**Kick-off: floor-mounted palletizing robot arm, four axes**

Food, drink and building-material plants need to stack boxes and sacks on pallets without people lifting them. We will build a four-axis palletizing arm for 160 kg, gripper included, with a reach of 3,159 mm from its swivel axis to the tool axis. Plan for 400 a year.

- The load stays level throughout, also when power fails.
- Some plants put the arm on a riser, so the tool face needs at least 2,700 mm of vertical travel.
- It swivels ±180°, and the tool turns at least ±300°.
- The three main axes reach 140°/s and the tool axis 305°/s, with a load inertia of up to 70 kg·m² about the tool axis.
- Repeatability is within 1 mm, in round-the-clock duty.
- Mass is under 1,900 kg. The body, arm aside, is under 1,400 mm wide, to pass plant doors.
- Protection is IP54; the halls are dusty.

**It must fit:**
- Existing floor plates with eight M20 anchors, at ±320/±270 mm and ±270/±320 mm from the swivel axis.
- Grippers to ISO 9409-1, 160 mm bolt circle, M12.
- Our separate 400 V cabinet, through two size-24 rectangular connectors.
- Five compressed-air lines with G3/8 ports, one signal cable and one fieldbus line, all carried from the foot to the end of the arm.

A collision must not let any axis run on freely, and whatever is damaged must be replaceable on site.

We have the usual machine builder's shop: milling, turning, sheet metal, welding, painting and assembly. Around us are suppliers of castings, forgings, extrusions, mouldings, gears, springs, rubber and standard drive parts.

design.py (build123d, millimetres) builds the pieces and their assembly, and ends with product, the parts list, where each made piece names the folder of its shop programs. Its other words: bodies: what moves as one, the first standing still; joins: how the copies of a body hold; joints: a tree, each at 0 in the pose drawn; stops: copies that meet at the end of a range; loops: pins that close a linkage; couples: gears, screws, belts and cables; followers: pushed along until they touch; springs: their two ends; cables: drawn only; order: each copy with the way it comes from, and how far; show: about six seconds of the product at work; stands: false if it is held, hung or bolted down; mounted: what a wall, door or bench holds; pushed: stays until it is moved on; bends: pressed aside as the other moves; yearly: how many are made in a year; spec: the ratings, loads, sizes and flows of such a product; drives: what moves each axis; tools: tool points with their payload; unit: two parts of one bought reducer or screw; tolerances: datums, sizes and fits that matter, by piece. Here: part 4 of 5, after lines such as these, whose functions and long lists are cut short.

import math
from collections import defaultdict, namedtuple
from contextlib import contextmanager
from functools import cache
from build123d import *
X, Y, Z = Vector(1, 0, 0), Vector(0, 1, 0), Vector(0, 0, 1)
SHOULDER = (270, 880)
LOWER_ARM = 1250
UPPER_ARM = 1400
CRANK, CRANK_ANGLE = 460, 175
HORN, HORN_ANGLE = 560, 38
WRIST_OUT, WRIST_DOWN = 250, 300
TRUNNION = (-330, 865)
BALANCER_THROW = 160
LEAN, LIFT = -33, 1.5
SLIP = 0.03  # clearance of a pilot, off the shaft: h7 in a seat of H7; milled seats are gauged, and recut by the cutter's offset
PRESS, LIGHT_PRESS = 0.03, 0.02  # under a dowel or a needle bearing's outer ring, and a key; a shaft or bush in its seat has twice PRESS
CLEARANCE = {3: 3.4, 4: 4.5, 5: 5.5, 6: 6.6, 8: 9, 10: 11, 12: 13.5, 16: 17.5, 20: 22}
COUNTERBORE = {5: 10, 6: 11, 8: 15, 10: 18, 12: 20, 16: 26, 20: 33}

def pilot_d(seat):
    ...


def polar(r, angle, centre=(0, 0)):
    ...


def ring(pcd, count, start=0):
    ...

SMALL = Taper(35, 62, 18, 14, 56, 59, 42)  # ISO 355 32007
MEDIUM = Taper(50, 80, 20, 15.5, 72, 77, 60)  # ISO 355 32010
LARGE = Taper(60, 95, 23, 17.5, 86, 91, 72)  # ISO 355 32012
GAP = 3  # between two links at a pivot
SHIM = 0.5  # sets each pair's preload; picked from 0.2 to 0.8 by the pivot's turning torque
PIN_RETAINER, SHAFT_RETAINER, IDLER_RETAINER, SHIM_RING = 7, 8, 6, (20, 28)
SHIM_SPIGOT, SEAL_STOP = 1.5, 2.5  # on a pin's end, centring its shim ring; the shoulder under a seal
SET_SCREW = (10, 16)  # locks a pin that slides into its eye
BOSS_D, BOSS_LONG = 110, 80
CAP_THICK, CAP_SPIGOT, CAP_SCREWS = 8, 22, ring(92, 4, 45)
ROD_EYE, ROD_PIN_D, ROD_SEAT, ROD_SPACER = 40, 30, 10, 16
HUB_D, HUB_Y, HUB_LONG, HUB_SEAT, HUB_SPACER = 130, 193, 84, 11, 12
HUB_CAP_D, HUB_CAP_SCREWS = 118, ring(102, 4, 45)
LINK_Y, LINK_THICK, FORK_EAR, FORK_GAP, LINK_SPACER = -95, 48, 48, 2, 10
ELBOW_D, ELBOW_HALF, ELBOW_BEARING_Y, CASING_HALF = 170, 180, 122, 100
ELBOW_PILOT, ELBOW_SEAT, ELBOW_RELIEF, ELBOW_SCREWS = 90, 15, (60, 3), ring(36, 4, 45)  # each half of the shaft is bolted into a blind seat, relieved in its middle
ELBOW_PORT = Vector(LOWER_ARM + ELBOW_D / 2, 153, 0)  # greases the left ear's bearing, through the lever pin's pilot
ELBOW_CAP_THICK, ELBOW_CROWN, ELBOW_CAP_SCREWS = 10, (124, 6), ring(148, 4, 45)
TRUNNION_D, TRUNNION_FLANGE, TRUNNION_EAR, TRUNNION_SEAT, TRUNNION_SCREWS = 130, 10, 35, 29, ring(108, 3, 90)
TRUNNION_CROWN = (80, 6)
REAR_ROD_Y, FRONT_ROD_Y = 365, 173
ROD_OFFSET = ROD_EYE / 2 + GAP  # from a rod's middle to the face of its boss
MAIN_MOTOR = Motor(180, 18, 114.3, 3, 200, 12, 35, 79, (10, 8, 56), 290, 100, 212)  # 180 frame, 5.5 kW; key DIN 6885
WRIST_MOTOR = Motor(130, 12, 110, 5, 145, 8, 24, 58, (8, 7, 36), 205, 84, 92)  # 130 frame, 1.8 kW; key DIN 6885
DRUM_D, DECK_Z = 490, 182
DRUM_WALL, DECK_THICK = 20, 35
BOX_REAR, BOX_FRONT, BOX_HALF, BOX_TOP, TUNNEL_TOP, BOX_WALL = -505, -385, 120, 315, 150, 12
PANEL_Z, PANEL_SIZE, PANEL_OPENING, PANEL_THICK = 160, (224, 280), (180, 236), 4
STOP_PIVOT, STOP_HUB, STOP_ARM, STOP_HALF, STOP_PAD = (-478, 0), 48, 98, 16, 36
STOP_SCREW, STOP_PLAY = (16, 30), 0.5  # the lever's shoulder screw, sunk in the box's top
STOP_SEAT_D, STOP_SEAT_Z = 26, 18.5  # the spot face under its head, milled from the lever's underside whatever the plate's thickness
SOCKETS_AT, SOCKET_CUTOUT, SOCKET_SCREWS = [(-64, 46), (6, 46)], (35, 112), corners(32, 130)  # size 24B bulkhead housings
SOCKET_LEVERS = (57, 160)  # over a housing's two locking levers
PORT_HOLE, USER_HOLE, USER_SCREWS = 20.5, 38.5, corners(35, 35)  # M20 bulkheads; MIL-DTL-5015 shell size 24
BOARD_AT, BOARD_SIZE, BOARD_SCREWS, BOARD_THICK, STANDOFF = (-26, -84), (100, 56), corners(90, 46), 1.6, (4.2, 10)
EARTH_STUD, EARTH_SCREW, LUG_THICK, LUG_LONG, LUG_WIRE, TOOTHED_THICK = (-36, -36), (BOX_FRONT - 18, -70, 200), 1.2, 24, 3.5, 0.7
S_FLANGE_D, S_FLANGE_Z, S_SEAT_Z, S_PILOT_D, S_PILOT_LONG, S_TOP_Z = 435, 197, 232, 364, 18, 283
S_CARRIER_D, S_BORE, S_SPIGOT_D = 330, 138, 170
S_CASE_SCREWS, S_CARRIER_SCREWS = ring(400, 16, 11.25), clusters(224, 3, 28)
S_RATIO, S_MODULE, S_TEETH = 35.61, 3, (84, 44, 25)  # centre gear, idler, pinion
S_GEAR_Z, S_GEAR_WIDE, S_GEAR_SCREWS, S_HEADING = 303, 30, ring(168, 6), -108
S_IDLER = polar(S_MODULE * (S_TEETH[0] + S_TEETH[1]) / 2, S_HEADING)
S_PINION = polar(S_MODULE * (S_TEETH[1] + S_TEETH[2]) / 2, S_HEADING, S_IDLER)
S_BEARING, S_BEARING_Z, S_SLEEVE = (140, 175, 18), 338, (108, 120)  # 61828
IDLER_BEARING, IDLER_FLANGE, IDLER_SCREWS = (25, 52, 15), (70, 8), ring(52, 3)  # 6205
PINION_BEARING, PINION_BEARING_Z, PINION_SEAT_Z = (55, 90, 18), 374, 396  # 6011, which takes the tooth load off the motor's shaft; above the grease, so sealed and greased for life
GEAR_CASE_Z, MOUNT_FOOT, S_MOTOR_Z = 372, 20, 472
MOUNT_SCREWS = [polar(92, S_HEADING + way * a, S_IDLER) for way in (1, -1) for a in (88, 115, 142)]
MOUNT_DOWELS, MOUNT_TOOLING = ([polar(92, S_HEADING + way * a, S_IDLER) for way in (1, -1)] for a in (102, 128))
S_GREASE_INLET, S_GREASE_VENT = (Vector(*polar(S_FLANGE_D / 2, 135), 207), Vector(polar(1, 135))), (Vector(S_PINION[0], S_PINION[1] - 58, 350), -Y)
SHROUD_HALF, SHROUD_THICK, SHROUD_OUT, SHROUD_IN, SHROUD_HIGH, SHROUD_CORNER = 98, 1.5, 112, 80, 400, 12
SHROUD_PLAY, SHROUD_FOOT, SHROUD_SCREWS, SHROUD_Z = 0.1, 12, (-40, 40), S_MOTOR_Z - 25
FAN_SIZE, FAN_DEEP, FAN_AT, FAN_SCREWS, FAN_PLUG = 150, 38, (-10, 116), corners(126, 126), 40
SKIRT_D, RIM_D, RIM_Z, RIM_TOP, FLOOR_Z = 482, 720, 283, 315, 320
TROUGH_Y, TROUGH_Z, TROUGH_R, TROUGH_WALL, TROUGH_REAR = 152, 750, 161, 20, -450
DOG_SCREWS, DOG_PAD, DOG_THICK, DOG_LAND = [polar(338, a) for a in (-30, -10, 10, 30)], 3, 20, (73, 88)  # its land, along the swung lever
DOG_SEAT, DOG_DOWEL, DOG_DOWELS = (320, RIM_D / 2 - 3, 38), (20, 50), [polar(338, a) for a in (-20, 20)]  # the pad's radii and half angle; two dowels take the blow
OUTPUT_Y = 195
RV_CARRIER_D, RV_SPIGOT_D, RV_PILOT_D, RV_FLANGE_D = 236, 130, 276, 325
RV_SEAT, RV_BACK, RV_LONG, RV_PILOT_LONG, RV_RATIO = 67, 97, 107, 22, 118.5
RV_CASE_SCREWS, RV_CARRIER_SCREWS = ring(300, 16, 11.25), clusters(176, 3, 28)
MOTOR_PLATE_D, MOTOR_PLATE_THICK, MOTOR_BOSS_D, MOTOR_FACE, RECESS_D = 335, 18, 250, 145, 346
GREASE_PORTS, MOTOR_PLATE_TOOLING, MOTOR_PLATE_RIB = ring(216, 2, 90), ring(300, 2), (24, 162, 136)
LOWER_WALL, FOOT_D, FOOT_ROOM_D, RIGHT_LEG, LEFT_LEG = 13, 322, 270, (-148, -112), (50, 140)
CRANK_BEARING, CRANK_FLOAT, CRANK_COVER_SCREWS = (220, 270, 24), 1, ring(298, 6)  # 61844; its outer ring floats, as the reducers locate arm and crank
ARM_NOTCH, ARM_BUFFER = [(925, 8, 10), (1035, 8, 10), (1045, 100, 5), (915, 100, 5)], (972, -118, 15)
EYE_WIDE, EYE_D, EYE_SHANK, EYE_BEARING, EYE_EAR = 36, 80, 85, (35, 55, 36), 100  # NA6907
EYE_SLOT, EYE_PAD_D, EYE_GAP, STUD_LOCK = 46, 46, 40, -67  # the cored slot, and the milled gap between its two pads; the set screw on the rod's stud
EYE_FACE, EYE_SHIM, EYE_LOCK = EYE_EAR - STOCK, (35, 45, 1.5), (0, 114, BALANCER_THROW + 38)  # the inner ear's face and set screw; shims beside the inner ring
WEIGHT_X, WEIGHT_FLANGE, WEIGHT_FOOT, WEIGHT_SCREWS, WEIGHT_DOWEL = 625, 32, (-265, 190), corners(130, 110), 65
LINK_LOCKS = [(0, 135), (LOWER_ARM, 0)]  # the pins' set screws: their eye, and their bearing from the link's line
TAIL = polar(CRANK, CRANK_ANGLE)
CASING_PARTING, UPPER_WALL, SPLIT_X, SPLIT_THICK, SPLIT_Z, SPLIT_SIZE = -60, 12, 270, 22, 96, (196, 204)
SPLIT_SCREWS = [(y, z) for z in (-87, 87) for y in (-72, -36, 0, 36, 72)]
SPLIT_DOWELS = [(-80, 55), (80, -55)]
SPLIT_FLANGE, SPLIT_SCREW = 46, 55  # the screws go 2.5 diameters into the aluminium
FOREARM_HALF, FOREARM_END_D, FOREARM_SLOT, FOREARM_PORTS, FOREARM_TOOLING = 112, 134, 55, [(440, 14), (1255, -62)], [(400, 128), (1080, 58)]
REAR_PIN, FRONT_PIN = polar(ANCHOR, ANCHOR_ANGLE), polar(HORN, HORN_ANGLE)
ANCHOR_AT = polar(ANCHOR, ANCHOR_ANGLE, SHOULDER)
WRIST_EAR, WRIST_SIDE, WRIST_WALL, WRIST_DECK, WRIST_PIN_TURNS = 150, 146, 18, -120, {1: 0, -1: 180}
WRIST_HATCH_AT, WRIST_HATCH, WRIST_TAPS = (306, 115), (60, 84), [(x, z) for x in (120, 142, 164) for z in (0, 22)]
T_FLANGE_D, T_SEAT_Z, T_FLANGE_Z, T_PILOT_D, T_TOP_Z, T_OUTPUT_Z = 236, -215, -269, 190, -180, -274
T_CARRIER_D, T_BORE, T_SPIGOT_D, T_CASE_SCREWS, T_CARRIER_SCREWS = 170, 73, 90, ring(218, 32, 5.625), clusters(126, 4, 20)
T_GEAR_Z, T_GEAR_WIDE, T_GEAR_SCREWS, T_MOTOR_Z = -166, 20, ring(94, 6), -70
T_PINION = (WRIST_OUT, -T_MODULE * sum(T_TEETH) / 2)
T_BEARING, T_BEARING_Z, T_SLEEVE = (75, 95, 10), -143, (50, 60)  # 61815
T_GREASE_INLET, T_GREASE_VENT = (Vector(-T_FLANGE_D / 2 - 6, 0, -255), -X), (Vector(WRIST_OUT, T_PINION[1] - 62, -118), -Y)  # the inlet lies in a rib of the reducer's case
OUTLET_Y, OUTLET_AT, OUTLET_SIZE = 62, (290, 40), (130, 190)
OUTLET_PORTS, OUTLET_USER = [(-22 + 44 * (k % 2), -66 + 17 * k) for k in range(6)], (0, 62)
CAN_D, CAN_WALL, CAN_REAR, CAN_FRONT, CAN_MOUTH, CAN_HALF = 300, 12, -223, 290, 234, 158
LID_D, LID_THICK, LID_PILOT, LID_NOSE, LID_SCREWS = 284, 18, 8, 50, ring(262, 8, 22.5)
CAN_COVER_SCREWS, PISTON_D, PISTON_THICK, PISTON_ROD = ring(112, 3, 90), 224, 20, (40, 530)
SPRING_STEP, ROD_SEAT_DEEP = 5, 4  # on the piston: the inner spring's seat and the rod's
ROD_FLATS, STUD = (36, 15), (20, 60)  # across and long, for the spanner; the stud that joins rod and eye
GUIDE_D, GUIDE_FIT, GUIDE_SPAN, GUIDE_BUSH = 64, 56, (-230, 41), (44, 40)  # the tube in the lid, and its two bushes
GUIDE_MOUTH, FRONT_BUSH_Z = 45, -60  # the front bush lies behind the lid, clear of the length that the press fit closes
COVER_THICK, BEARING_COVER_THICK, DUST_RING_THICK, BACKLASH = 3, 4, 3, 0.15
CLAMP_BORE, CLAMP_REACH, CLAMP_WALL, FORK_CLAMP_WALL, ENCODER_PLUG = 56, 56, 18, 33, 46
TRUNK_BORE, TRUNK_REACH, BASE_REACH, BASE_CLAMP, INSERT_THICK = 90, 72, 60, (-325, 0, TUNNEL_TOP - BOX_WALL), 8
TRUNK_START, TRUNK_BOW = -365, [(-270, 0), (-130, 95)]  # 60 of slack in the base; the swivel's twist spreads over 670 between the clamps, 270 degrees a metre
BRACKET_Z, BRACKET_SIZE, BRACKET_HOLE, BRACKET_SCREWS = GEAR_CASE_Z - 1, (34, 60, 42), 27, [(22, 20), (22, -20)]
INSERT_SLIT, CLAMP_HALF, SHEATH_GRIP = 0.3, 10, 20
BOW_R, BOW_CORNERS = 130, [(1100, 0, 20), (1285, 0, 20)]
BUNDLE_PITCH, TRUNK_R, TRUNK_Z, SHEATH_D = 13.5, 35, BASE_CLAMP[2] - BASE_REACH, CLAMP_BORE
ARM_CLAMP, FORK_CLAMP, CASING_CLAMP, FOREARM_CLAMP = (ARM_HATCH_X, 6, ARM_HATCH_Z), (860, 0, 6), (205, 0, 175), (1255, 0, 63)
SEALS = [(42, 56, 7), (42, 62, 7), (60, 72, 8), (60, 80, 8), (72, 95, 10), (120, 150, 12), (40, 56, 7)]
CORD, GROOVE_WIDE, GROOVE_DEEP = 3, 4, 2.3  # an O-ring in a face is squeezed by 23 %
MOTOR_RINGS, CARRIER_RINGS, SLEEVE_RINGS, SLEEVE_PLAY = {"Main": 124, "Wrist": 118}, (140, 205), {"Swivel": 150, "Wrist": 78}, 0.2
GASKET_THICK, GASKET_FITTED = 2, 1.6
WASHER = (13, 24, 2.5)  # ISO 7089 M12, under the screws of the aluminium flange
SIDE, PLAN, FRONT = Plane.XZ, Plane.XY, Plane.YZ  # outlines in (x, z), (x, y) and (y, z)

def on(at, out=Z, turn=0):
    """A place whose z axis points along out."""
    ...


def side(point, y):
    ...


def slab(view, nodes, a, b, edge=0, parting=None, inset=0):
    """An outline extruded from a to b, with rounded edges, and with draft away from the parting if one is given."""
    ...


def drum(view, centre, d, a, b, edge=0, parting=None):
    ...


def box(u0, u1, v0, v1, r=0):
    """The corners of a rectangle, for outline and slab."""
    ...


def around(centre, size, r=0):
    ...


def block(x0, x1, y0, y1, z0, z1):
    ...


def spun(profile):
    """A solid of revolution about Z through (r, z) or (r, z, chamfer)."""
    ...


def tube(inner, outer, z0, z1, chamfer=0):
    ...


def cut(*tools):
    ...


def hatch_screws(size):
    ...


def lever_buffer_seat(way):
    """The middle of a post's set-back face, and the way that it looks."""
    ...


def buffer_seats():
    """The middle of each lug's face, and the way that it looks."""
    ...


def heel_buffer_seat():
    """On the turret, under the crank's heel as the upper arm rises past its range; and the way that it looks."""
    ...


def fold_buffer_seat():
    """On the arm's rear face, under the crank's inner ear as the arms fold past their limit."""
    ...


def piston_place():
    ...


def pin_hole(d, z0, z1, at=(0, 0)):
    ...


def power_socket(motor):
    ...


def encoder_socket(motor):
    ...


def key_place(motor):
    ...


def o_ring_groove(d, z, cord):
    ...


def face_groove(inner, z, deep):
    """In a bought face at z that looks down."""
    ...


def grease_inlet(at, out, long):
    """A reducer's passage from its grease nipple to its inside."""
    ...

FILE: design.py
def make_shoulder_case():
    """A cycloidal reducer's case with its ring of pins; z = 0 on the output face."""
    pilot, bore_r = pilot_d(RV_PILOT_D) / 2, RV_CARRIER_D / 2 + 0.05
    with BuildPart() as case:
        add(spun([(bore_r, 8), (pilot - 2, 8, 2), (pilot - 2, RV_SEAT - RV_PILOT_LONG - 2), (pilot, RV_SEAT - RV_PILOT_LONG), (pilot, RV_SEAT), (RV_FLANGE_D / 2, RV_SEAT, 1), (RV_FLANGE_D / 2, RV_BACK, 1),
                  (pilot, RV_BACK), (pilot, RV_LONG, 1), (bore_r, RV_LONG), (bore_r, 75), (bore_r - 8, 75), (bore_r - 8, 40), (bore_r, 40)]))
        cut(o_ring_groove(RV_PILOT_D, RV_SEAT - 10, 3), o_ring_groove(RV_PILOT_D, RV_BACK + 5, 3))
        cut(*(pin_hole(CLEARANCE[12], RV_SEAT - 1, RV_BACK + 1, p) for p in RV_CASE_SCREWS))
    return case.part


def make_shoulder_carrier():
    r, spigot_r = RV_CARRIER_D / 2, pilot_d(RV_SPIGOT_D) / 2
    with BuildPart() as carrier:
        add(spun([(0, -6), (spigot_r, -6, 1), (spigot_r, 0), (r, 0, 1), (r, 39.95), (r - 8, 39.95), (r - 8, 75.05), (r, 75.05), (r, RV_LONG - 1), (28.05, RV_LONG - 1),
                  (28.05, 100.05), (33.05, 100.05), (33.05, 89.95), (28.05, 89.95), (28.05, 19.95), (0, 19.95)]))
        cut(*(face_groove(d, 0, GROOVE_DEEP) for d in CARRIER_RINGS), *(pin_hole(CLEARANCE[16], -1, RV_LONG, p) for p in RV_CARRIER_SCREWS))
        cut(*(pin_hole(COUNTERBORE[16], RV_LONG - 17, RV_LONG, p) for p in RV_CARRIER_SCREWS), grease_inlet(Z * -6, -Z, 27))
    return carrier.part


def make_shoulder_input():
    """The reducer's input shaft, which its collar locates; bored and keyed for the motor's shaft."""
    motor = MAIN_MOTOR
    floor = MOTOR_FACE - motor.shaft_long - 3
    with BuildPart() as gear:
        add(spun([(0, 20), (28, 20), (28, 90), (33, 90), (33, 100), (28, 100), (28, MOTOR_FACE - 12, 1), (motor.shaft / 2, MOTOR_FACE - 12, 1), (motor.shaft / 2, floor), (0, floor)]))
        cut(block(0, motor.shaft / 2 + 3.3, -motor.key[0] / 2, motor.key[0] / 2, floor, MOTOR_FACE))
    return gear.part


def make_swivel_case():
    pilot, inner = pilot_d(S_PILOT_D) / 2, S_CARRIER_D / 2 + 0.05
    with BuildPart() as case:
        add(spun([(inner, DECK_Z + 4), (pilot, DECK_Z + 4), (pilot, S_FLANGE_Z), (S_FLANGE_D / 2, S_FLANGE_Z, 1.5), (S_FLANGE_D / 2, S_SEAT_Z, 1), (pilot, S_SEAT_Z), (pilot, S_SEAT_Z + S_PILOT_LONG),
                  (pilot - 2, S_SEAT_Z + S_PILOT_LONG + 2), (pilot - 2, S_TOP_Z, 2), (inner, S_TOP_Z), (inner, 255), (inner - 8, 255), (inner - 8, 215), (inner, 215)]))
        cut(o_ring_groove(S_PILOT_D, S_SEAT_Z + 9, 5), grease_inlet(*S_GREASE_INLET, 55))
        cut(*(pin_hole(CLEARANCE[12], S_FLANGE_Z, S_SEAT_Z, p) for p in S_CASE_SCREWS))
        cut(*(pin_hole(COUNTERBORE[12], S_FLANGE_Z, S_FLANGE_Z + 13, p) for p in S_CASE_SCREWS))
    return case.part


def hollow_carrier(size, d, hole, spigot_d, spigot_long, z0, z1, waist, screws, m, depth):
    r, s = d / 2, pilot_d(spigot_d) / 2
    with BuildPart() as carrier:
        add(spun([(hole / 2, z0 - spigot_long), (s, z0 - spigot_long, 1), (s, z0), (r, z0, 1), (r, waist[0] - 0.05),
                  (r - 8, waist[0] - 0.05), (r - 8, waist[1] + 0.05), (r, waist[1] + 0.05), (r, z1), (hole / 2, z1)]))
        cut(face_groove(SLEEVE_RINGS[size], z0 - spigot_long, GROOVE_DEEP - SLEEVE_PLAY), *(pin_hole(m, z0, z0 + depth, p) for p in screws))
    return carrier.part


def hollow_input(hole, sleeve_d, top, gear_z, screws, m):
    """A hollow reducer's input hub, on which the centre gear sits."""
    r, flange = hole / 2 - 0.05, math.hypot(*screws[0]) + m + 2
    with BuildPart() as hub:
        add(spun([(sleeve_d / 2 + 2, top - 28), (r, top - 28), (r, top + 0.05), (flange, top + 0.05), (flange, gear_z),
                  (r + 0.035, gear_z), (r + 0.035, gear_z + 4, 0.5), (sleeve_d / 2 + 2, gear_z + 4)]))
        cut(*(pin_hole(m, top, gear_z, p) for p in screws))
    return hub.part


def make_swivel_carrier():
    return hollow_carrier("Swivel", S_CARRIER_D, S_BORE, S_SPIGOT_D, 6, DECK_Z, S_TOP_Z, (215, 255), S_CARRIER_SCREWS, 16, 32)


def make_swivel_input():
    return hollow_input(S_BORE, S_SLEEVE[1], S_TOP_Z, S_GEAR_Z, S_GEAR_SCREWS, 8)


def make_wrist_case():
    pilot, inner, r = pilot_d(T_PILOT_D) / 2, T_CARRIER_D / 2 + 0.05, T_FLANGE_D / 2
    with BuildPart() as case:
        add(spun([(inner, T_FLANGE_Z), (r, T_FLANGE_Z, 1), (r, T_SEAT_Z, 0.5), (pilot, T_SEAT_Z), (pilot, T_SEAT_Z + 14), (pilot - 2, T_SEAT_Z + 16), (pilot - 2, T_TOP_Z, 1), (inner, T_TOP_Z),
                  (inner, -210), (inner - 8, -210), (inner - 8, -245), (inner, -245)]))
        add(slab(PLAN, box(T_GREASE_INLET[0].X, 4 - r, -10, 10, 2), T_FLANGE_Z + 7, T_SEAT_Z - 1))
        cut(o_ring_groove(T_PILOT_D, T_SEAT_Z + 7, 3), grease_inlet(*T_GREASE_INLET, 41))
        cut(*(pin_hole(CLEARANCE[8], T_FLANGE_Z, T_SEAT_Z, p) for p in T_CASE_SCREWS))
        cut(*(pin_hole(20, T_FLANGE_Z, T_FLANGE_Z + 6, (1.025 * u, 1.025 * v)) for u, v in T_CASE_SCREWS))
    return case.part


def make_wrist_carrier():
    return hollow_carrier("Wrist", T_CARRIER_D, T_BORE, T_SPIGOT_D, 5, T_OUTPUT_Z, T_TOP_Z, (-245, -210), T_CARRIER_SCREWS, 8, 22)


def make_wrist_input():
    return hollow_input(T_BORE, T_SLEEVE[1], T_TOP_Z, T_GEAR_Z, T_GEAR_SCREWS, 5)


def make_buffer(d, high, m):
    return spun([(0, -12), (m / 2, -12, 0.6), (m / 2, 0), (d / 2, 0), (d / 2, high, 1.5), (0, high)])


def clamp_thread(hole, reach):
    return min(reach - hole / 2 - 1, 18)


def make_harness_clamp(hole, reach, grip=0):
    """A split clamp on a post with an M8 thread; z = 0 on its seat, and it hangs below. With grip it is so much longer toward +x, for a sheath's end."""
    with BuildPart() as clamp:
        add(drum(FRONT, (0, -reach), hole + 9, -CLAMP_HALF, CLAMP_HALF + grip, 1))
        add(pin_hole(16, 0, -reach))
        cut(drum(FRONT, (0, -reach), hole, -CLAMP_HALF, CLAMP_HALF + grip), pin_hole(8, 0, -clamp_thread(hole, reach)))
    return clamp.part


def make_guide_bush():
    return spun(tube(PISTON_ROD[0] + 0.08, GUIDE_BUSH[0] + 2 * PRESS, 0, GUIDE_BUSH[1], 0.5))


def make_heavy_socket():
    """With its two locking levers; z = 0 on the panel."""
    wide, long = SOCKET_LEVERS
    with BuildPart() as socket:
        add(slab(PLAN, around((0, 0), SOCKET_LEVERS, 5), 14, 26))
        cut(slab(PLAN, around((0, 0), (wide - 6, long - 14), 2), 14, 26), block(-wide, wide, -30, 30, 14, 26))
        add([drum(FRONT, (way * 42, 20), 8, 1 - wide / 2, wide / 2 - 1) for way in (1, -1)])
        add(slab(PLAN, around((0, 0), (43, 140), 4), 0, 5))
        add(slab(PLAN, around((0, 0), (43, 120), 4), 5, 29))
        add(slab(PLAN, around((0, 0), (34, 110), 2), -16, 0))
        cut(slab(PLAN, around((0, 0), (35, 112), 2), 16, 29), *(pin_hole(CLEARANCE[4], 0, 5, p) for p in SOCKET_SCREWS))
    return socket.part


def make_user_socket():
    with BuildPart() as socket:
        add(slab(PLAN, around((0, 0), (44.5, 44.5), 4), 0, 3))
        add(spun([(0, -12), (19, -12), (19, 3), (19.5, 3), (19.5, 24, 1.5), (0, 24)]))
        cut(*(pin_hole(CLEARANCE[4], 0, 3, p) for p in USER_SCREWS))
    return socket.part


def hexagon(flats, z0, z1):
    return slab(PLAN, ring(flats / math.cos(math.pi / 6), 6), z0, z1)


def make_bulkhead(hole, high, mouth):
    with BuildPart() as fitting:
        add(hexagon(24, 0, 14))
        add(spun([(0, -16), (10, -16, 0.6), (10, high), (0, high)]))
        cut(pin_hole(hole, -16, high), pin_hole(mouth, 3, high))
    return fitting.part


def make_lock_nut():
    return hexagon(24, 0, 5) - pin_hole(20, 0, 5)


def fan_socket():
    return on((FAN_SIZE / 2, 0, FAN_DEEP / 2), X)


def make_fan_plug():
    return spun([(6, 1), (7.5, 1, 0.5), (7.5, 26), (4.5, FAN_PLUG), (0, FAN_PLUG), (0, 10), (6, 10)])


def make_fan():
    """An axial fan with its finger guard; z = 0 on the shroud."""
    r = FAN_SIZE / 2
    with BuildPart() as fan:
        for z in (0, FAN_DEEP - 6):
            add(slab(PLAN, around((0, 0), (FAN_SIZE, FAN_SIZE), 10), z, z + 6))
        add([pin_hole(FAN_SIZE - 2, 0, FAN_DEEP), fan_socket() * pin_hole(12, -5, 10)])
        cut(pin_hole(FAN_SIZE - 10, 0, FAN_DEEP), *(pin_hole(5, 0, 6, p) for p in FAN_SCREWS))
        add(pin_hole(48, 4, FAN_DEEP + 1))
        add([Rot(0, 0, 360 * k / 7) * Pos(44, 0, 17) * Rot(35, 0, 0) * block(-24, 23, -14, 14, -1, 1) for k in range(7)])
        add([Rot(0, 0, a) * block(-r - 16, r + 16, -2, 2, FAN_DEEP - 1, FAN_DEEP + 2) for a in (45, 135)])
        add([spun(tube(d, d + 4, FAN_DEEP, FAN_DEEP + 3)) for d in range(56, FAN_SIZE - 8, 14)])
    return fan.part


WORLD = Rot(0, 0, 180)  # the arm points to -x


def frame(point, angle=0):
    return WORLD * Pos(side(point, 0)) * Rot(0, -angle, 0)


def where(place, point=(0, 0, 0)):
    return [round(v, 3) for v in (place * Pos(Vector(point))).position]


def way_of(place, direction=Z):
    return [round(b - a, 5) for a, b in zip(place.position, (place * Pos(Vector(direction))).position)]


ARM_ANGLE = 90 - LEAN
ELBOW = polar(LOWER_ARM, ARM_ANGLE, SHOULDER)
WRIST = polar(UPPER_ARM, LIFT, ELBOW)
EYE = polar(BALANCER_THROW, ARM_ANGLE + 90, SHOULDER)
CAN_ANGLE = math.degrees(math.atan2(EYE[1] - TRUNNION[1], EYE[0] - TRUNNION[0]))
lower_at, crank_at, upper_at = frame(SHOULDER, ARM_ANGLE), frame(SHOULDER, CRANK_ANGLE + LIFT), frame(ELBOW, LIFT)
lever_at, wrist_at, can_at, eye_at = frame(ELBOW), frame(WRIST), frame(TRUNNION, CAN_ANGLE), frame(EYE, CAN_ANGLE)
link_at = frame(polar(CRANK, CRANK_ANGLE + LIFT, SHOULDER), ARM_ANGLE) * Pos(0, LINK_Y, 0)
rear_rod_at = frame(ANCHOR_AT, ARM_ANGLE) * Pos(0, REAR_ROD_Y, 0)
front_rod_at = frame(polar(HORN, HORN_ANGLE, ELBOW), LIFT) * Pos(0, FRONT_ROD_Y, 0)
t_axis_at = wrist_at * Pos(WRIST_OUT, 0, 0)
s_motor_at, t_motor_at = WORLD * on((*S_PINION, S_MOTOR_Z), Z, 180), wrist_at * on((*T_PINION, T_MOTOR_Z), Z, -90)
l_output_at, u_output_at = (WORLD * on(side(SHOULDER, way * OUTPUT_Y), Y * way, turn) for way, turn in ((1, 0), (-1, 180)))
panel_at, outlet_at = WORLD * on((BOX_REAR - 2 - GASKET_FITTED, 0, PANEL_Z), -X), wrist_at * on(side(OUTLET_AT, OUTLET_Y), -Y)
FLIP = Rot(180, 0, 0)
battery_at = panel_at * Pos(*BOARD_AT, PANEL_THICK + GASKET_FITTED)
board_at = battery_at * Pos(0, 0, COVER_THICK - STANDOFF[1]) * FLIP
stud_at, earth_at = panel_at * Pos(*EARTH_STUD) * FLIP, WORLD * on(EARTH_SCREW, -X)
lugs_at = [stud_at * Pos(0, 0, TOOTHED_THICK), stud_at * Pos(0, 0, TOOTHED_THICK + LUG_THICK) * Rot(0, 0, 180), earth_at * Pos(0, 0, TOOTHED_THICK) * Rot(0, 0, 90)]
shroud_at = WORLD * Pos(*S_PINION, SHROUD_Z)
fan_at = shroud_at * on(side(FAN_AT, -SHROUD_OUT - SHROUD_THICK), -Y)

# ================================================================ the harness's way
Way = namedtuple("Way", "body at bend onto", defaults=(None, None))  # a corner; its own radius, and the body that it ends on, if they are not the usual ones


def ways(body, place, *points, **more):
    return [Way(body, Vector(where(place, p)), **more) for p in points]


def beside(centre, offset):
    """The corners of a line that runs beside a bundle's centre line, without twist, from its offset in the swivel sleeve; the first and last only give its heading."""
    offset, line = Vector(way_of(WORLD, offset)), []
    for before, here, after in zip(centre, centre[1:], centre[2:]):
        a, b = (here.at - before.at).normalized(), (after.at - here.at).normalized()
        mitre = offset - a * (offset.dot(a + b) / a.dot(a + b))
        line.append(here._replace(at=here.at + mitre, bend=here.bend and here.bend - offset.dot((b - a * a.dot(b)).normalized())))
        offset = mitre - b * mitre.dot(b)
    return line


def held(seat, along=0):
    """A point on the axis of one of the arm's clamps."""
    return Vector(seat) + Vector(along, 0, -CLAMP_REACH)


ELBOW_BOW = (ways("lower arm", lower_at, held(FORK_CLAMP, 70), BOW_CORNERS[0], bend=BOW_R) + ways("lower arm", lower_at, BOW_CORNERS[1], bend=BOW_R, onto="upper arm")
             + ways("upper arm", upper_at, held(CASING_CLAMP, -90), bend=BOW_R))
# Both start in the swivel sleeve: down and round the bow to the connector box; and up, over the shoulder's axis, through both arms and the wrist's pivot.
BASE_RUN = ways("base", WORLD, Z * DECK_Z, *((*p, TRUNK_Z) for p in [(0, 0), *TRUNK_BOW[::-1], (TRUNK_START, 0), (BOX_REAR, 0)]))

ARM_RUN = (ways("turret", WORLD, Z * DECK_Z, (0, 0, 520), (270, 5, 640))
           + ways("lower arm", lower_at, (110, 10, -55), (330, 10, -85), held(ARM_CLAMP, -90), held(ARM_CLAMP, 70), held(FORK_CLAMP, -50))
           + ELBOW_BOW + ways("upper arm", upper_at, held(CASING_CLAMP, 125), (480, 0, 95), held(FOREARM_CLAMP, -90), held(FOREARM_CLAMP, 70))
           + ways("wrist", wrist_at, (70, 5, 0), (170, 30, 0)))


def insert_place(clamp_at, reach, run):
    """In a clamp's middle, turned as the bundle lies there."""
    centre, along = Vector(where(clamp_at, Z * -reach)), Vector(way_of(clamp_at, X))
    offsets = []
    for offset in (X, Y):
        nearest = min((corner.at - centre for corner in beside(run, offset)), key=lambda v: ((v - along * v.dot(along)).length > 1.1, v.length))
        offsets.append(nearest - along * nearest.dot(along))
    return Plane(centre, x_dir=offsets[0], z_dir=offsets[0].cross(offsets[1])).location


# ================================================================ the assembly, step by step
PLACES, BODIES, JOINS, ORDER, SCREW_SIZES = defaultdict(list), defaultdict(list, base=[]), [], [[]], {}
CAP_SHIMS = {"Pivot cap": "Pivot shim", "Rod cap": "Pivot shim", "Lever cap": "Lever shim", "Elbow cap": "Elbow shim", "Lever pin": "Elbow shim"}


def copies(name, body, places):
    names = []
    for place in places if isinstance(places, list) else [places]:
        PLACES[name].append(place)
        names.append(f"{name}-{len(PLACES[name])}")
    BODIES[body] += names
    return names


def step(names, place=None, *moves):
    """One step of the order; moves lead from the place outward, in its frame; a number is a move along its z."""
    moves = [Z * m if isinstance(m, (int, float)) else m for m in moves]
    if len(moves) == 1:
        how = {"from": way_of(place, moves[0].normalized()), "travel": round(moves[0].length)}
    else:
        how = {"path": [way_of(place, m) for m in moves]} if moves else {}
    ORDER[-1].append({"put": names, **how})
    return names[0]


def fit(name, body, places, *moves):
    return step(copies(name, body, places), places[0] if isinstance(places, list) else places, *moves)


def unit(parts, place, *moves):
    """The parts of one bought unit, (name, body) or (name, body, own place), in one step."""
    names = [copies(name, body, own[0] if own else place)[0] for name, body, *own in parts]
    step(names, place, *moves)
    return names


@contextmanager
def group(name):
    ORDER.append([])
    yield [f"@{name}"]
    steps = ORDER.pop()
    ORDER[-1].append({"group": name, "steps": steps})


def screws(m, long, body, place, points, *moves):
    SCREW_SIZES[f"Screw M{m}x{long}"] = (m, long)
    return fit(f"Screw M{m}x{long}", body, [place * Pos(*p) for p in points], *(moves or [long + 5]))


def pressed(name, body, place, into, *moves):
    copy = fit(name, body, place, *moves)
    JOINS.append([copy, into, "press"])
    return copy


def dowel_pair(size, body, place, points, into, travel):
    """A round dowel, and a diamond pin whose lands stand square to the line between the two."""
    (u, v), (far_u, far_v) = points
    pressed(f"Dowel {size}", body, place * Pos(u, v), into, travel)
    pressed(f"Diamond pin {size}", body, place * Pos(far_u, far_v) * Rot(0, 0, math.degrees(math.atan2(far_v - v, far_u - u))), into, travel)


def pivot_seal(name, body, place, into, travel):
    """Its lip lies at place and looks away from the bearing, which lies toward +z."""
    wide = next(wide for inner, outer, wide in SEALS if name == f"Seal {inner}x{outer}")
    pressed(name, body, place * Pos(0, 0, wide) * FLIP, into, -travel)


def ball_bearing(name, place, shaft, housing, *moves):
    """Its rings are pressed on the shaft and into the housing: (copy, body), or (None, body) where a ring is clamped."""
    rings = unit([(f"{name} bearing inner", shaft[1]), (f"{name} bearing outer", housing[1])], place, *moves)
    JOINS.extend([ring_copy, seat[0], "press"] for ring_copy, seat in zip(rings, (shaft, housing)) if seat[0])


def taper(size, place, cone_body, cup_body, *moves, pressed_on=None):
    cone, _ = unit([(f"{size} cone", cone_body), (f"{size} cup", cup_body)], place, *moves)
    JOINS.extend([[cone, pressed_on, "press"]] if pressed_on else [])


def set_screw(body, place, pin_d, *moves):
    """Its tip bears on the pin whose axis passes through place."""
    fit("Set screw", body, place * Pos(0, 0, (pin_d - SLIP / 2) / 2 + SET_SCREW[1]), *moves)


def o_ring(inner, body, face_at, *moves):
    """In a groove under the face at face_at."""
    fit(f"O-ring {inner}", body, face_at * Pos(0, 0, -GROOVE_DEEP / 2), *(moves or [20]))


def capped(name, body, place, thick, points, m, long):
    fit(name, body, place, 40)
    screws(m, long, body, place * Pos(0, 0, thick), points)


def bearing_cap(name, body, place, thick, points, m, long, reach=40, port=None):
    """A cap on its shim; port: the height of its grease plug."""
    fit(CAP_SHIMS[name], body, place, reach)
    fit(name, body, place * Pos(0, 0, SHIM), reach)
    screws(m, long, body, place * Pos(0, 0, SHIM + thick), points)
    if port:
        fit("Cap plug", body, place * Pos(0, 0, SHIM + port), 12)


def bearing_pair(size, b, place, seat, spacer, spacer_name, inner, outer, reach):
    """Two tapered bearings back to back, from the cap's side, and the shim that sets them; gives the height of the outer cone's face."""
    taper(size, place * Pos(0, 0, seat), inner, outer, reach)
    fit(spacer_name, outer, place * Pos(0, 0, seat + b.width), reach)
    top = seat + 2 * b.width + spacer
    taper(size, place * Pos(0, 0, top) * FLIP, inner, outer, -reach)
    fit("Shim ring", inner, place * Pos(0, 0, top - SHIM), 30)
    return top


def rod_pivot(place, rod_body, boss_body, boss):
    """An overhung pin, fast in a rod's eye; z = 0 at the boss's open face."""
    fit("Rod pin", rod_body, place, 130)
    eye = place * Pos(0, 0, -GAP - ROD_EYE) * FLIP
    fit("Pin retainer", rod_body, eye, 10)
    screws(10, 25, rod_body, eye, [(0, 0, PIN_RETAINER)])
    pivot_seal("Seal 42x56", boss_body, place * Pos(0, 0, SEAL_STOP), boss, 85)
    top = bearing_pair("Small", SMALL, place, ROD_SEAT, ROD_SPACER, "Cup spacer", rod_body, boss_body, 75)
    fit("Pin retainer", rod_body, place * Pos(0, 0, top), 25)
    screws(10, 25, rod_body, place, [(0, 0, top + PIN_RETAINER)], 45)
    bearing_cap("Rod cap", boss_body, place * Pos(0, 0, BOSS_LONG), CAP_THICK, CAP_SCREWS, 6, 20, port=CAP_THICK)


def fork_ear(place, way, fork_body, fork):
    """The bearing in one ear of a fork; in the outer ear it stands on the pin's collar."""
    at = place * on(Y * way * LINK_THICK / 2, Y * way)
    if way > 0:
        fit("Link spacer", "curved link", at, 55)
    pivot_seal("Seal 42x62", fork_body, at * Pos(0, 0, FORK_GAP + 0.5), fork, 55)
    taper("Small", at * Pos(0, 0, LINK_SPACER), "curved link", fork_body, 45)
    bearing_cap("Pivot cap", fork_body, at * Pos(0, 0, FORK_GAP + FORK_EAR), CAP_THICK, CAP_SCREWS, 6, 20, port=CAP_THICK)


def link_pivot(place, lock, ways_left, fork_body, fork):
    """A pin slid into the curved link and locked, and the ears that are still open."""
    fit("Link pin", "curved link", place * on((0, 0, 0), -Y), 135)
    set_screw("curved link", on(place.position, way_of(link_at, side(polar(1, lock[1]), 0))), SMALL.bore, 160)
    for way in ways_left:
        fork_ear(place, way, fork_body, fork)


def trunnion_bearing(place, pin_body, seat_body, seat):
    """z = 0 on the face of the seat's boss."""
    taper("Medium", place * Pos(0, 0, MEDIUM.width - TRUNNION_SEAT) * FLIP, pin_body, seat_body, -35)
    pivot_seal("Seal 60x80", seat_body, place * Pos(0, 0, -0.5) * FLIP, seat, -12)


def trunnion_pin(name, body, place, *aside):
    fit("Trunnion shim", body, place, 10, *aside)
    with group(f"{name.lower()} {len(PLACES[name]) + 1}") as pin:
        fit(name, body, place * Pos(0, 0, SHIM))
        fit("Cap plug", body, place * Pos(0, 0, SHIM + TRUNNION_FLANGE + TRUNNION_CROWN[1] * (name == "Trunnion pin")), 12)
    step(pin, place, 67, *aside)
    screws(8, 30, body, place * Pos(0, 0, SHIM + TRUNNION_FLANGE), TRUNNION_SCREWS, 38, *aside)


def motor_unit(size, motor, place, turn, body, rotor):
    """A servo motor with the key in its shaft; gives the rotor's place."""
    shaft = place * Rot(0, 0, turn)
    unit([(f"{size} motor {part}", body) for part in ("frame", "stator", "brake", "encoder")] + [(f"{size} motor rotor", rotor, shaft)], place)
    pressed(f"{size} motor key", rotor, shaft * Pos(key_place(motor)), f"{size} motor rotor-{len(PLACES[size + ' motor rotor'])}", X * 15)
    return shaft


def plug_place(motor, place, turn):
    return place * on(power_socket(motor), Y, turn)


def motor_plugs(size, motor, place, body, turn):
    fit(f"{size} power plug", body, plug_place(motor, place, turn), 40)
    fit("Encoder plug", body, place * on(encoder_socket(motor), Y), 75)


def services(place, body, ports, user):
    """The fieldbus gland, five air ports and the user socket of a panel."""
    front = place * Pos(0, 0, PANEL_THICK)
    fit("Fieldbus gland", body, front * Pos(*ports[0]), 20)
    fit("Air port", body, [front * Pos(*p) for p in ports[1:]], 20)
    fit("Lock nut", body, [place * Pos(*p) * FLIP for p in ports], 20)
    fit("User socket", body, front * Pos(*user), 16)
    screws(4, 8, body, front * Pos(*user, 3), USER_SCREWS, 30)


def filled_clamp(name, body, place, reach, run):
    """A clamp round its slit inserts, as a group. It is closed round the finished leads, which are laid in with it"""
    with group(f"{name.lower()} {len(PLACES[name]) + 1}") as filled:
        clamp = fit(name, body, place)
        for z, way in ((0, 1), (-INSERT_THICK, -1)):
            ply = fit("Harness insert" if reach == CLAMP_REACH else "Trunk insert", body, insert_place(place, reach, run) * Pos(0, 0, z), 40 * way)
            JOINS.append([ply, clamp, "clamp"])
    return filled


def harness_clamp(name, body, place, *moves, wall=CLAMP_WALL):
    step(filled_clamp(name, body, place, CLAMP_REACH, ARM_RUN), place, *moves)
    screws(8, wall + 12, body, place, [(0, 0, wall)], wall + 27)


def build_swivel():
    gear_at = WORLD * Rot(0, 0, S_HEADING)
    fit("Base", "base", WORLD)
    step(filled_clamp("Base clamp", "base", WORLD * Pos(*BASE_CLAMP), BASE_REACH, BASE_RUN), WORLD, -2, X * -115, 40, X * -120)
    screws(8, 25, "base", WORLD * Pos(*BASE_CLAMP), [(0, 0, BOX_WALL)])
    fit("Swivel sleeve", "base", WORLD * Pos(0, 0, DECK_Z - 12), 200)
    o_ring(SLEEVE_RINGS["Swivel"], "base", WORLD * Pos(0, 0, DECK_Z - 6 - SLEEVE_PLAY) * FLIP, -210)
    JOINS.append([fit("Dust ring", "base", WORLD * Pos(0, 0, DECK_Z), 220), "Base-1", "glue"])
    with group("swivel drive") as drive:
        unit([("Swivel reducer case", "turret"), ("Swivel reducer carrier", "base"), ("Swivel reducer input", "swivel gear", gear_at)], WORLD)
        fit("O-ring 356", "turret", WORLD * Pos(0, 0, S_SEAT_Z + 9), 80)
        fit("Swivel gear", "swivel gear", gear_at * Pos(0, 0, S_GEAR_Z), 20)
        screws(8, 35, "swivel gear", gear_at * Pos(0, 0, S_GEAR_Z + S_GEAR_WIDE - 9), S_GEAR_SCREWS, 60)
        ball_bearing("Swivel", WORLD * Pos(0, 0, S_BEARING_Z), ("Swivel gear-1", "swivel gear"), (None, "turret"), 25)
        with group("doweled turret") as turret:
            fit("Turret", "turret", WORLD)
            dowel_pair("8x24", "turret", WORLD * Pos(0, 0, GEAR_CASE_Z - 14), MOUNT_DOWELS, "Turret-1", 20)
        step(turret, WORLD, 150)
        screws(12, 50, "turret", WORLD * Pos(0, 0, S_FLANGE_Z + 13) * FLIP, S_CASE_SCREWS, 80)
    step(drive, WORLD, 400)
    screws(16, 60, "base", WORLD * Pos(0, 0, DECK_Z - DECK_THICK + 2) * FLIP, S_CARRIER_SCREWS, 160)
    pressed("Seal 120x150", "turret", WORLD * Pos(0, 0, GEAR_CASE_Z - 2) * FLIP, "Turret-1", -40)
    with group("trunk clamp") as clamp:
        bracket = WORLD * on((-TRUNK_REACH, 0, BRACKET_Z), Z, 180)
        fit("Trunk bracket", "turret", bracket)
        clamp_at = bracket * on(Z * BRACKET_HOLE, X, 90)
        step(filled_clamp("Trunk clamp", "turret", clamp_at, TRUNK_REACH, ARM_RUN), clamp_at, -10)
        screws(8, 16, "turret", bracket * on(Z * BRACKET_HOLE, X), [(0, 0, COVER_THICK)])
    step(clamp, WORLD, 30)
    screws(6, 12, "turret", bracket * Pos(0, 0, COVER_THICK), BRACKET_SCREWS)
    with group("motor mount") as mount:
        fit("Motor mount", "turret", WORLD)
        fit("Mount O-ring", "turret", WORLD * Pos(0, 0, GEAR_CASE_Z + GROOVE_DEEP / 2), -10)
        fit("Idler pin", "turret", WORLD * Pos(*S_IDLER, GEAR_CASE_Z), -25)
        screws(8, 20, "turret", WORLD * Pos(*S_IDLER, GEAR_CASE_Z - IDLER_FLANGE[1]) * FLIP, IDLER_SCREWS)
        idler_at = WORLD * on((*S_IDLER, S_GEAR_Z), Z, S_HEADING + 180 / S_TEETH[1])
        with group("idler") as idler:
            fit("Idler", "idler", idler_at)
            for k in (1, 0):
                ball_bearing("Idler", idler_at * Pos(0, 0, k * IDLER_BEARING[2]), (None, "turret"), ("Idler-1", "idler"), -35)
        step(idler, WORLD, -40)
        fit("Idler retainer", "turret", idler_at * FLIP, 10)
        screws(8, 20, "turret", idler_at * FLIP, [(0, 0, IDLER_RETAINER)])
    step(mount, WORLD, 100, Y * -450)
    screws(10, 35, "turret", WORLD * Pos(0, 0, GEAR_CASE_Z + MOUNT_FOOT - 1), MOUNT_SCREWS, 130, X * -500)
    o_ring(MOTOR_RINGS["Main"], "turret", s_motor_at)
    with group("swivel motor") as motor:
        shaft = motor_unit("Main", MAIN_MOTOR, s_motor_at, S_HEADING, "turret", "swivel rotor")
        with group("swivel pinion") as geared:
            fit("Swivel pinion", "swivel rotor", shaft)
            ball_bearing("Pinion", WORLD * Pos(*S_PINION, PINION_BEARING_Z), ("Swivel pinion-1", "swivel rotor"), (None, "turret"), 95)
        step(geared, shaft, -75)
        screws(12, 45, "swivel rotor", shaft * FLIP, [(0, 0, MAIN_MOTOR.shaft_long + 18)], 125)
    step(motor, WORLD, 176, Y * -400)
    screws(12, 45, "turret", s_motor_at * Pos(0, 0, MAIN_MOTOR.flange), ring(MAIN_MOTOR.pcd, 4, 45))
    fit("Grease plug", "turret", WORLD * on(*S_GREASE_VENT), 20)
    fit("Grease nipple", "turret", WORLD * on(*S_GREASE_INLET), 20)
    fit("Swivel dog", "turret", WORLD * Pos(0, 0, RIM_TOP + DOG_PAD), X * 100)
    screws(12, 50, "turret", WORLD * Pos(0, 0, RIM_Z + 1) * FLIP, DOG_SCREWS)
    for point in DOG_DOWELS:  # both take the blow, so both are round: their holes are reamed through rim and dog together, once the dog is screwed down
        dowel = pressed("Dowel 20x50", "turret", WORLD * Pos(*point, RIM_TOP + DOG_PAD + DOG_THICK - DOG_DOWEL[1]), "Turret-1", -60)
        JOINS.append([dowel, "Swivel dog-1", "press"])
    for way in (1, -1):
        fit("Lever buffer", "base", WORLD * on(*lever_buffer_seat(way)), 14)
    fit("Stop lever", "stop lever", WORLD * Pos(*STOP_PIVOT, BOX_TOP), 50)
    fit("Shoulder screw", "base", WORLD * Pos(*STOP_PIVOT, BOX_TOP + STOP_SEAT_Z + STOP_PLAY - STOP_SCREW[1]), 60)
    fit("Arm buffer", "turret", WORLD * on(*heel_buffer_seat()), 14)
    for seat, out in buffer_seats():
        fit("Buffer", "turret", WORLD * on(seat, out), 14)


def build_shoulder():
    leg = lower_at * on(Y * RIGHT_LEG[0], -Y)
    with group("lower arm") as arm:
        fit("Lower arm", "lower arm", lower_at)
        step(copies("Crank", "crank", crank_at), crank_at, Y * 88, Vector(250, 0, 330))
        ball_bearing("Crank", leg * Pos(0, 0, -CRANK_BEARING[2] - CRANK_FLOAT), ("Crank-1", "crank"), (None, "lower arm"), 80)
        fit("Bearing cover", "lower arm", leg, 55)
        screws(6, 12, "lower arm", leg * Pos(0, 0, BEARING_COVER_THICK), CRANK_COVER_SCREWS)
        fit("Arm buffer", "lower arm", [lower_at * Pos(Vector(p)) for p in (ARM_BUFFER, fold_buffer_seat())], 14)
        harness_clamp("Sheath clamp", "lower arm", lower_at * Pos(*FORK_CLAMP), X * 55, -150, wall=FORK_CLAMP_WALL)
        fit("Cap plug", "lower arm", lower_at * on(ELBOW_PORT, X), 12)
    step(arm, WORLD, 600)
    for place, link_at_, out, body in ((l_output_at, lower_at, Y, "lower arm"), (u_output_at, crank_at, -Y, "crank")):
        carrier, motor_at, rotor = link_at_ * on(out * OUTPUT_Y, out), place * Pos(0, 0, MOTOR_FACE), f"{body} rotor"
        with group(f"{body} reducer") as reducer:
            unit([("Shoulder reducer case", "turret"), ("Shoulder reducer carrier", body, carrier), ("Shoulder reducer input", rotor)], place)
            fit("O-ring 271", "turret", place * Pos(0, 0, RV_SEAT - 10), -70)
            fit("O-ring 271", "turret", place * Pos(0, 0, RV_BACK + 5), 40)
            fit("Grease nipple", body, carrier * on(Z * -6, -Z), 20)
            for inner in CARRIER_RINGS:
                o_ring(inner, body, place * FLIP)
        step(reducer, place, 150)
        screws(16, 120, body, carrier * Pos(0, 0, RV_LONG - 17), RV_CARRIER_SCREWS, 170)
        fit("Motor plate", "turret", place, 60)
        screws(12, 70, "turret", place * Pos(0, 0, RV_BACK + MOTOR_PLATE_THICK), RV_CASE_SCREWS, 100)
        fit("Grease plug", "turret", [motor_at * Pos(*p) for p in GREASE_PORTS], 20)
        o_ring(MOTOR_RINGS["Main"], "turret", motor_at)
        with group(f"{body} motor") as motor:
            motor_unit("Main", MAIN_MOTOR, motor_at, 0, "turret", rotor)
        step(motor, place, 100)
        screws(12, 35, "turret", motor_at * Pos(0, 0, MAIN_MOTOR.flange), ring(MAIN_MOTOR.pcd, 4, 45))
        motor_plugs("Main", MAIN_MOTOR, motor_at, "turret", 90)


def build_upper_arm():
    split = upper_at * on((SPLIT_X, 0, SPLIT_Z), X)
    fit("Elbow casing", "upper arm", upper_at, 300)
    for way, name, port in ((1, "Lever pin", None), (-1, "Elbow cap", ELBOW_CAP_THICK + ELBOW_CROWN[1])):
        at, hub = lower_at * on((LOWER_ARM, 0, 0), Y * way), upper_at * on((0, 0, 0), Y * way)
        shaft = fit("Elbow shaft", "upper arm", hub * Pos(0, 0, CASING_HALF), 105)
        screws(12, 90, "upper arm", hub * Pos(0, 0, ELBOW_BEARING_Y + LARGE.width), ELBOW_SCREWS, 130)
        pivot_seal("Seal 72x95", "lower arm", at * Pos(0, 0, CASING_HALF + GAP + 1), "Lower arm-1", 170)
        taper("Large", at * Pos(0, 0, ELBOW_BEARING_Y), "upper arm", "lower arm", 130, pressed_on=shaft)
        bearing_cap(name, "lower arm", at * Pos(0, 0, ELBOW_HALF), ELBOW_CAP_THICK, ELBOW_CAP_SCREWS, 8, 25, 110, port)
    fit("Curved link", "curved link", link_at, 250)
    link_pivot(crank_at * Pos(CRANK, LINK_Y, 0), LINK_LOCKS[0], [-1], "crank", "Crank-1")
    link_pivot(upper_at * Pos(side(TAIL, LINK_Y)), LINK_LOCKS[1], [1, -1], "upper arm", "Elbow casing-1")
    dowel_pair("10x30", "upper arm", split * Pos(0, 0, -18), SPLIT_DOWELS, "Elbow casing-1", 25)
    harness_clamp("Sheath clamp", "upper arm", upper_at * Pos(*CASING_CLAMP) * Rot(0, 0, 180), -34, X * -120)
    fit("Forearm", "upper arm", upper_at, X * 60)
    harness_clamp("Harness clamp", "upper arm", upper_at * Pos(*FOREARM_CLAMP), -170)
    for way in (1, -1):
        row = [p for p in SPLIT_SCREWS if way * p[1] > 0]
        fit("Washer", "upper arm", [split * Pos(*p, SPLIT_THICK) for p in row], 10, Y * way * 50)
        screws(12, SPLIT_SCREW, "upper arm", split * Pos(0, 0, SPLIT_THICK + WASHER[2]), row, SPLIT_SCREW + 5, Y * way * 50)
        trunnion_bearing(upper_at * on((UPPER_ARM, way * FOREARM_HALF, 0), Y * way), "wrist", "upper arm", "Forearm-1")


def build_balance():
    along, foot = can_at * on(Y * TROUGH_Y, X), crank_at * on((WEIGHT_X, *WEIGHT_FOOT), X)
    piston_at = along * Pos(0, 0, piston_place())
    fork_ear(crank_at * Pos(CRANK, LINK_Y, 0), 1, "crank", "Crank-1")  # before the balancer hides this ear
    with group("balancer") as balancer:
        fit("Balancer case", "balancer", can_at * Pos(0, TROUGH_Y, 0))
        for way in (1, -1):
            trunnion_bearing(can_at * on(Y * (TROUGH_Y + way * CAN_HALF), Y * way), "turret", "balancer", "Balancer case-1")
        fit("Piston", "piston", piston_at, 540)
        fit("Inner spring", "balancer", piston_at * Pos(0, 0, SPRING_STEP), 600)
        fit("Outer spring", "balancer", piston_at, 600)
        lid_at = along * Pos(0, 0, CAN_FRONT)
        with group("balancer lid") as lid:
            fit("Balancer lid", "balancer", lid_at)
            guide = pressed("Guide tube", "balancer", lid_at, "Balancer lid-1", -60)
            pressed("Guide bush", "balancer", lid_at * Pos(0, 0, GUIDE_SPAN[0]), guide, -45)
            pressed("Guide bush", "balancer", lid_at * Pos(0, 0, FRONT_BUSH_Z), guide, 115)
            pressed("Seal 40x56", "balancer", lid_at * Pos(0, 0, GUIDE_SPAN[1]), "Balancer lid-1", 15)
        step(lid, along, 380)  # a press holds it down on the springs until it is screwed on
        screws(10, 35, "balancer", along * Pos(0, 0, CAN_FRONT + LID_THICK), LID_SCREWS)
        with group("rod") as rod_with_eye:  # tightened in a vice to 400 N m, with threadlocker: 110 kN of preload against a pull of 23
            fit("Piston rod", "piston", piston_at * Pos(0, 0, ROD_SEAT_DEEP))
            fit("Stud", "piston", piston_at * Pos(0, 0, ROD_SEAT_DEEP + PISTON_ROD[1] + STUD[1] / 2), 40)
            fit("Rod eye", "piston", eye_at * Pos(0, TROUGH_Y, 0), X * 40)
            fit("Set screw", "piston", eye_at * Pos(STUD_LOCK, TROUGH_Y, STUD[0] / 2 + SET_SCREW[1]), 20)
            ball_bearing("Eye", eye_at * on(Y * (TROUGH_Y - EYE_WIDE / 2), Y), (None, "lower arm"), ("Rod eye-1", "piston"), 40)
            for way in (1, -1):
                fit("Eye shim", "lower arm", eye_at * on(Y * (TROUGH_Y + way * EYE_WIDE / 2), Y * way), 10)
        step(rod_with_eye, along, 540)
        screws(20, 60, "piston", piston_at * FLIP, [(0, 0, PISTON_THICK)], 140)  # while the piston lies on the rear wall, and the eye is held
    step(balancer, along, -700)
    trunnion_pin("Trunnion pin", "turret", WORLD * on(side(TRUNNION, TROUGH_Y + TROUGH_R + TRUNNION_EAR), Y))
    trunnion_pin("Trunnion pin", "turret", WORLD * on(side(TRUNNION, TROUGH_Y - TROUGH_R - TRUNNION_EAR), -Y), X * -350)
    pin_at = lower_at * on((0, EYE_FACE, BALANCER_THROW), -Y)
    fit("Balancer pin", "lower arm", pin_at, 100)  # jack screws bring the eye into line, and come out once it is pinned
    fit("Grease nipple", "lower arm", pin_at * Pos(0, 0, 4), 20)
    set_screw("lower arm", lower_at * Pos(0, EYE_LOCK[1], BALANCER_THROW), EYE_BEARING[0], 30, Y * -130, X * 450)
    capped("Balancer cover", "balancer", can_at * on((CAN_REAR - 2, TROUGH_Y, 0), -X), COVER_THICK, CAN_COVER_SCREWS, 6, 12)
    dowel_pair("10x30", "crank", foot * Pos(0, 0, -16), [(way * WEIGHT_DOWEL, 0) for way in (1, -1)], "Crank-1", 25)
    fit("Counterweight", "crank", crank_at, X * 60)
    screws(16, 60, "crank", foot * Pos(0, 0, -WEIGHT_FLANGE) * FLIP, WEIGHT_SCREWS)


def build_wrist():
    gear_at = t_axis_at * Rot(0, 0, -90)
    with group("wrist") as wrist:
        unit([("Wrist reducer case", "wrist"), ("Wrist reducer carrier", "flange"), ("Wrist reducer input", "wrist gear", gear_at)], t_axis_at)
        fit("O-ring 185", "wrist", t_axis_at * Pos(0, 0, T_SEAT_Z + 7), 60)
        fit("Wrist gear", "wrist gear", gear_at * Pos(0, 0, T_GEAR_Z), 20)
        screws(5, 25, "wrist gear", gear_at * Pos(0, 0, T_GEAR_Z + T_GEAR_WIDE - 6), T_GEAR_SCREWS, 45)
        ball_bearing("Wrist", t_axis_at * Pos(0, 0, T_BEARING_Z), ("Wrist gear-1", "wrist gear"), (None, "wrist"), 15)
        fit("Wrist housing", "wrist", wrist_at, 120)
        screws(8, 70, "wrist", t_axis_at * Pos(0, 0, T_FLANGE_Z + 6) * FLIP, T_CASE_SCREWS, 95)
        o_ring(SLEEVE_RINGS["Wrist"], "flange", t_axis_at * Pos(0, 0, T_OUTPUT_Z - 5 - SLEEVE_PLAY) * FLIP)
        fit("Wrist sleeve", "flange", t_axis_at * Pos(0, 0, T_OUTPUT_Z - 10), -190)
        fit("Tool flange", "flange", t_axis_at * Pos(0, 0, -WRIST_DOWN), -30)
        screws(8, 35, "flange", t_axis_at * Pos(0, 0, 10 - WRIST_DOWN) * FLIP, T_CARRIER_SCREWS, 55)
        pressed("Seal 60x80", "wrist", t_axis_at * Pos(0, 0, WRIST_DECK - 2) * FLIP, "Wrist housing-1", -25)
        fit("Grease nipple", "wrist", t_axis_at * on(*T_GREASE_INLET), 20)
        with group("outlet panel") as outlet:
            fit("Outlet panel", "wrist", outlet_at)
            services(outlet_at, "wrist", OUTLET_PORTS, OUTLET_USER)
        step(outlet, outlet_at, 300)
        screws(6, 12, "wrist", outlet_at * Pos(0, 0, PANEL_THICK), hatch_screws(OUTLET_SIZE), 300)
        o_ring(MOTOR_RINGS["Wrist"], "wrist", t_motor_at)
        with group("wrist motor") as motor:
            shaft = motor_unit("Wrist", WRIST_MOTOR, t_motor_at, 0, "wrist", "wrist rotor")
            fit("Wrist pinion", "wrist rotor", shaft, -55)
            screws(8, 30, "wrist rotor", shaft * FLIP, [(0, 0, WRIST_MOTOR.shaft_long + 12)], 85)
        step(motor, wrist_at, 130, Y * -200)
        screws(8, 25, "wrist", t_motor_at * Pos(0, 0, WRIST_MOTOR.flange), ring(WRIST_MOTOR.pcd, 4, 45))
        motor_plugs("Wrist", WRIST_MOTOR, t_motor_at, "wrist", 90)
        fit("Grease plug", "wrist", wrist_at * on(*T_GREASE_VENT), 20)
        capped("Wrist cover", "wrist", wrist_at * on(side(WRIST_HATCH_AT, WRIST_SIDE + 2), Y), COVER_THICK, hatch_screws(WRIST_HATCH), 6, 12)
    step(wrist, wrist_at, X * 250)
    for way, name in ((1, "Wrist pin"), (-1, "Trunnion pin")):
        trunnion_pin(name, "wrist", wrist_at * on(Y * way * WRIST_EAR, Y * way, WRIST_PIN_TURNS[way]))

def build_linkage():
    hub = lever_at * on(Y * HUB_Y, Y)
    fit("Lever", "lever", lever_at, Y * 100)
    pivot_seal("Seal 60x72", "lever", hub * Pos(0, 0, SEAL_STOP), "Lever-1", 90)
    top = bearing_pair("Medium", MEDIUM, hub, HUB_SEAT, HUB_SPACER, "Lever spacer", "lower arm", "lever", 80)
    fit("Shaft retainer", "lower arm", hub * Pos(0, 0, top), 30)
    screws(12, 30, "lower arm", hub, [(0, 0, top + SHAFT_RETAINER)], 50)
    bearing_cap("Lever cap", "lever", hub * Pos(0, 0, HUB_LONG), CAP_THICK, HUB_CAP_SCREWS, 6, 20, port=CAP_THICK)
    fit("Rear rod", "rear rod", rear_rod_at, -150)
    rod_pivot(WORLD * on(side(ANCHOR_AT, REAR_ROD_Y + ROD_OFFSET), Y), "rear rod", "turret", "Turret-1")
    rod_pivot(lever_at * on(side(REAR_PIN, REAR_ROD_Y - ROD_OFFSET), -Y), "rear rod", "lever", "Lever-1")
    fit("Front rod", "front rod", front_rod_at, 150)
    rod_pivot(lever_at * on(side(FRONT_PIN, FRONT_ROD_Y + ROD_OFFSET), Y), "front rod", "lever", "Lever-1")
    rod_pivot(wrist_at * on(side(FRONT_PIN, FRONT_ROD_Y - ROD_OFFSET), -Y), "front rod", "wrist", "Wrist housing-1")
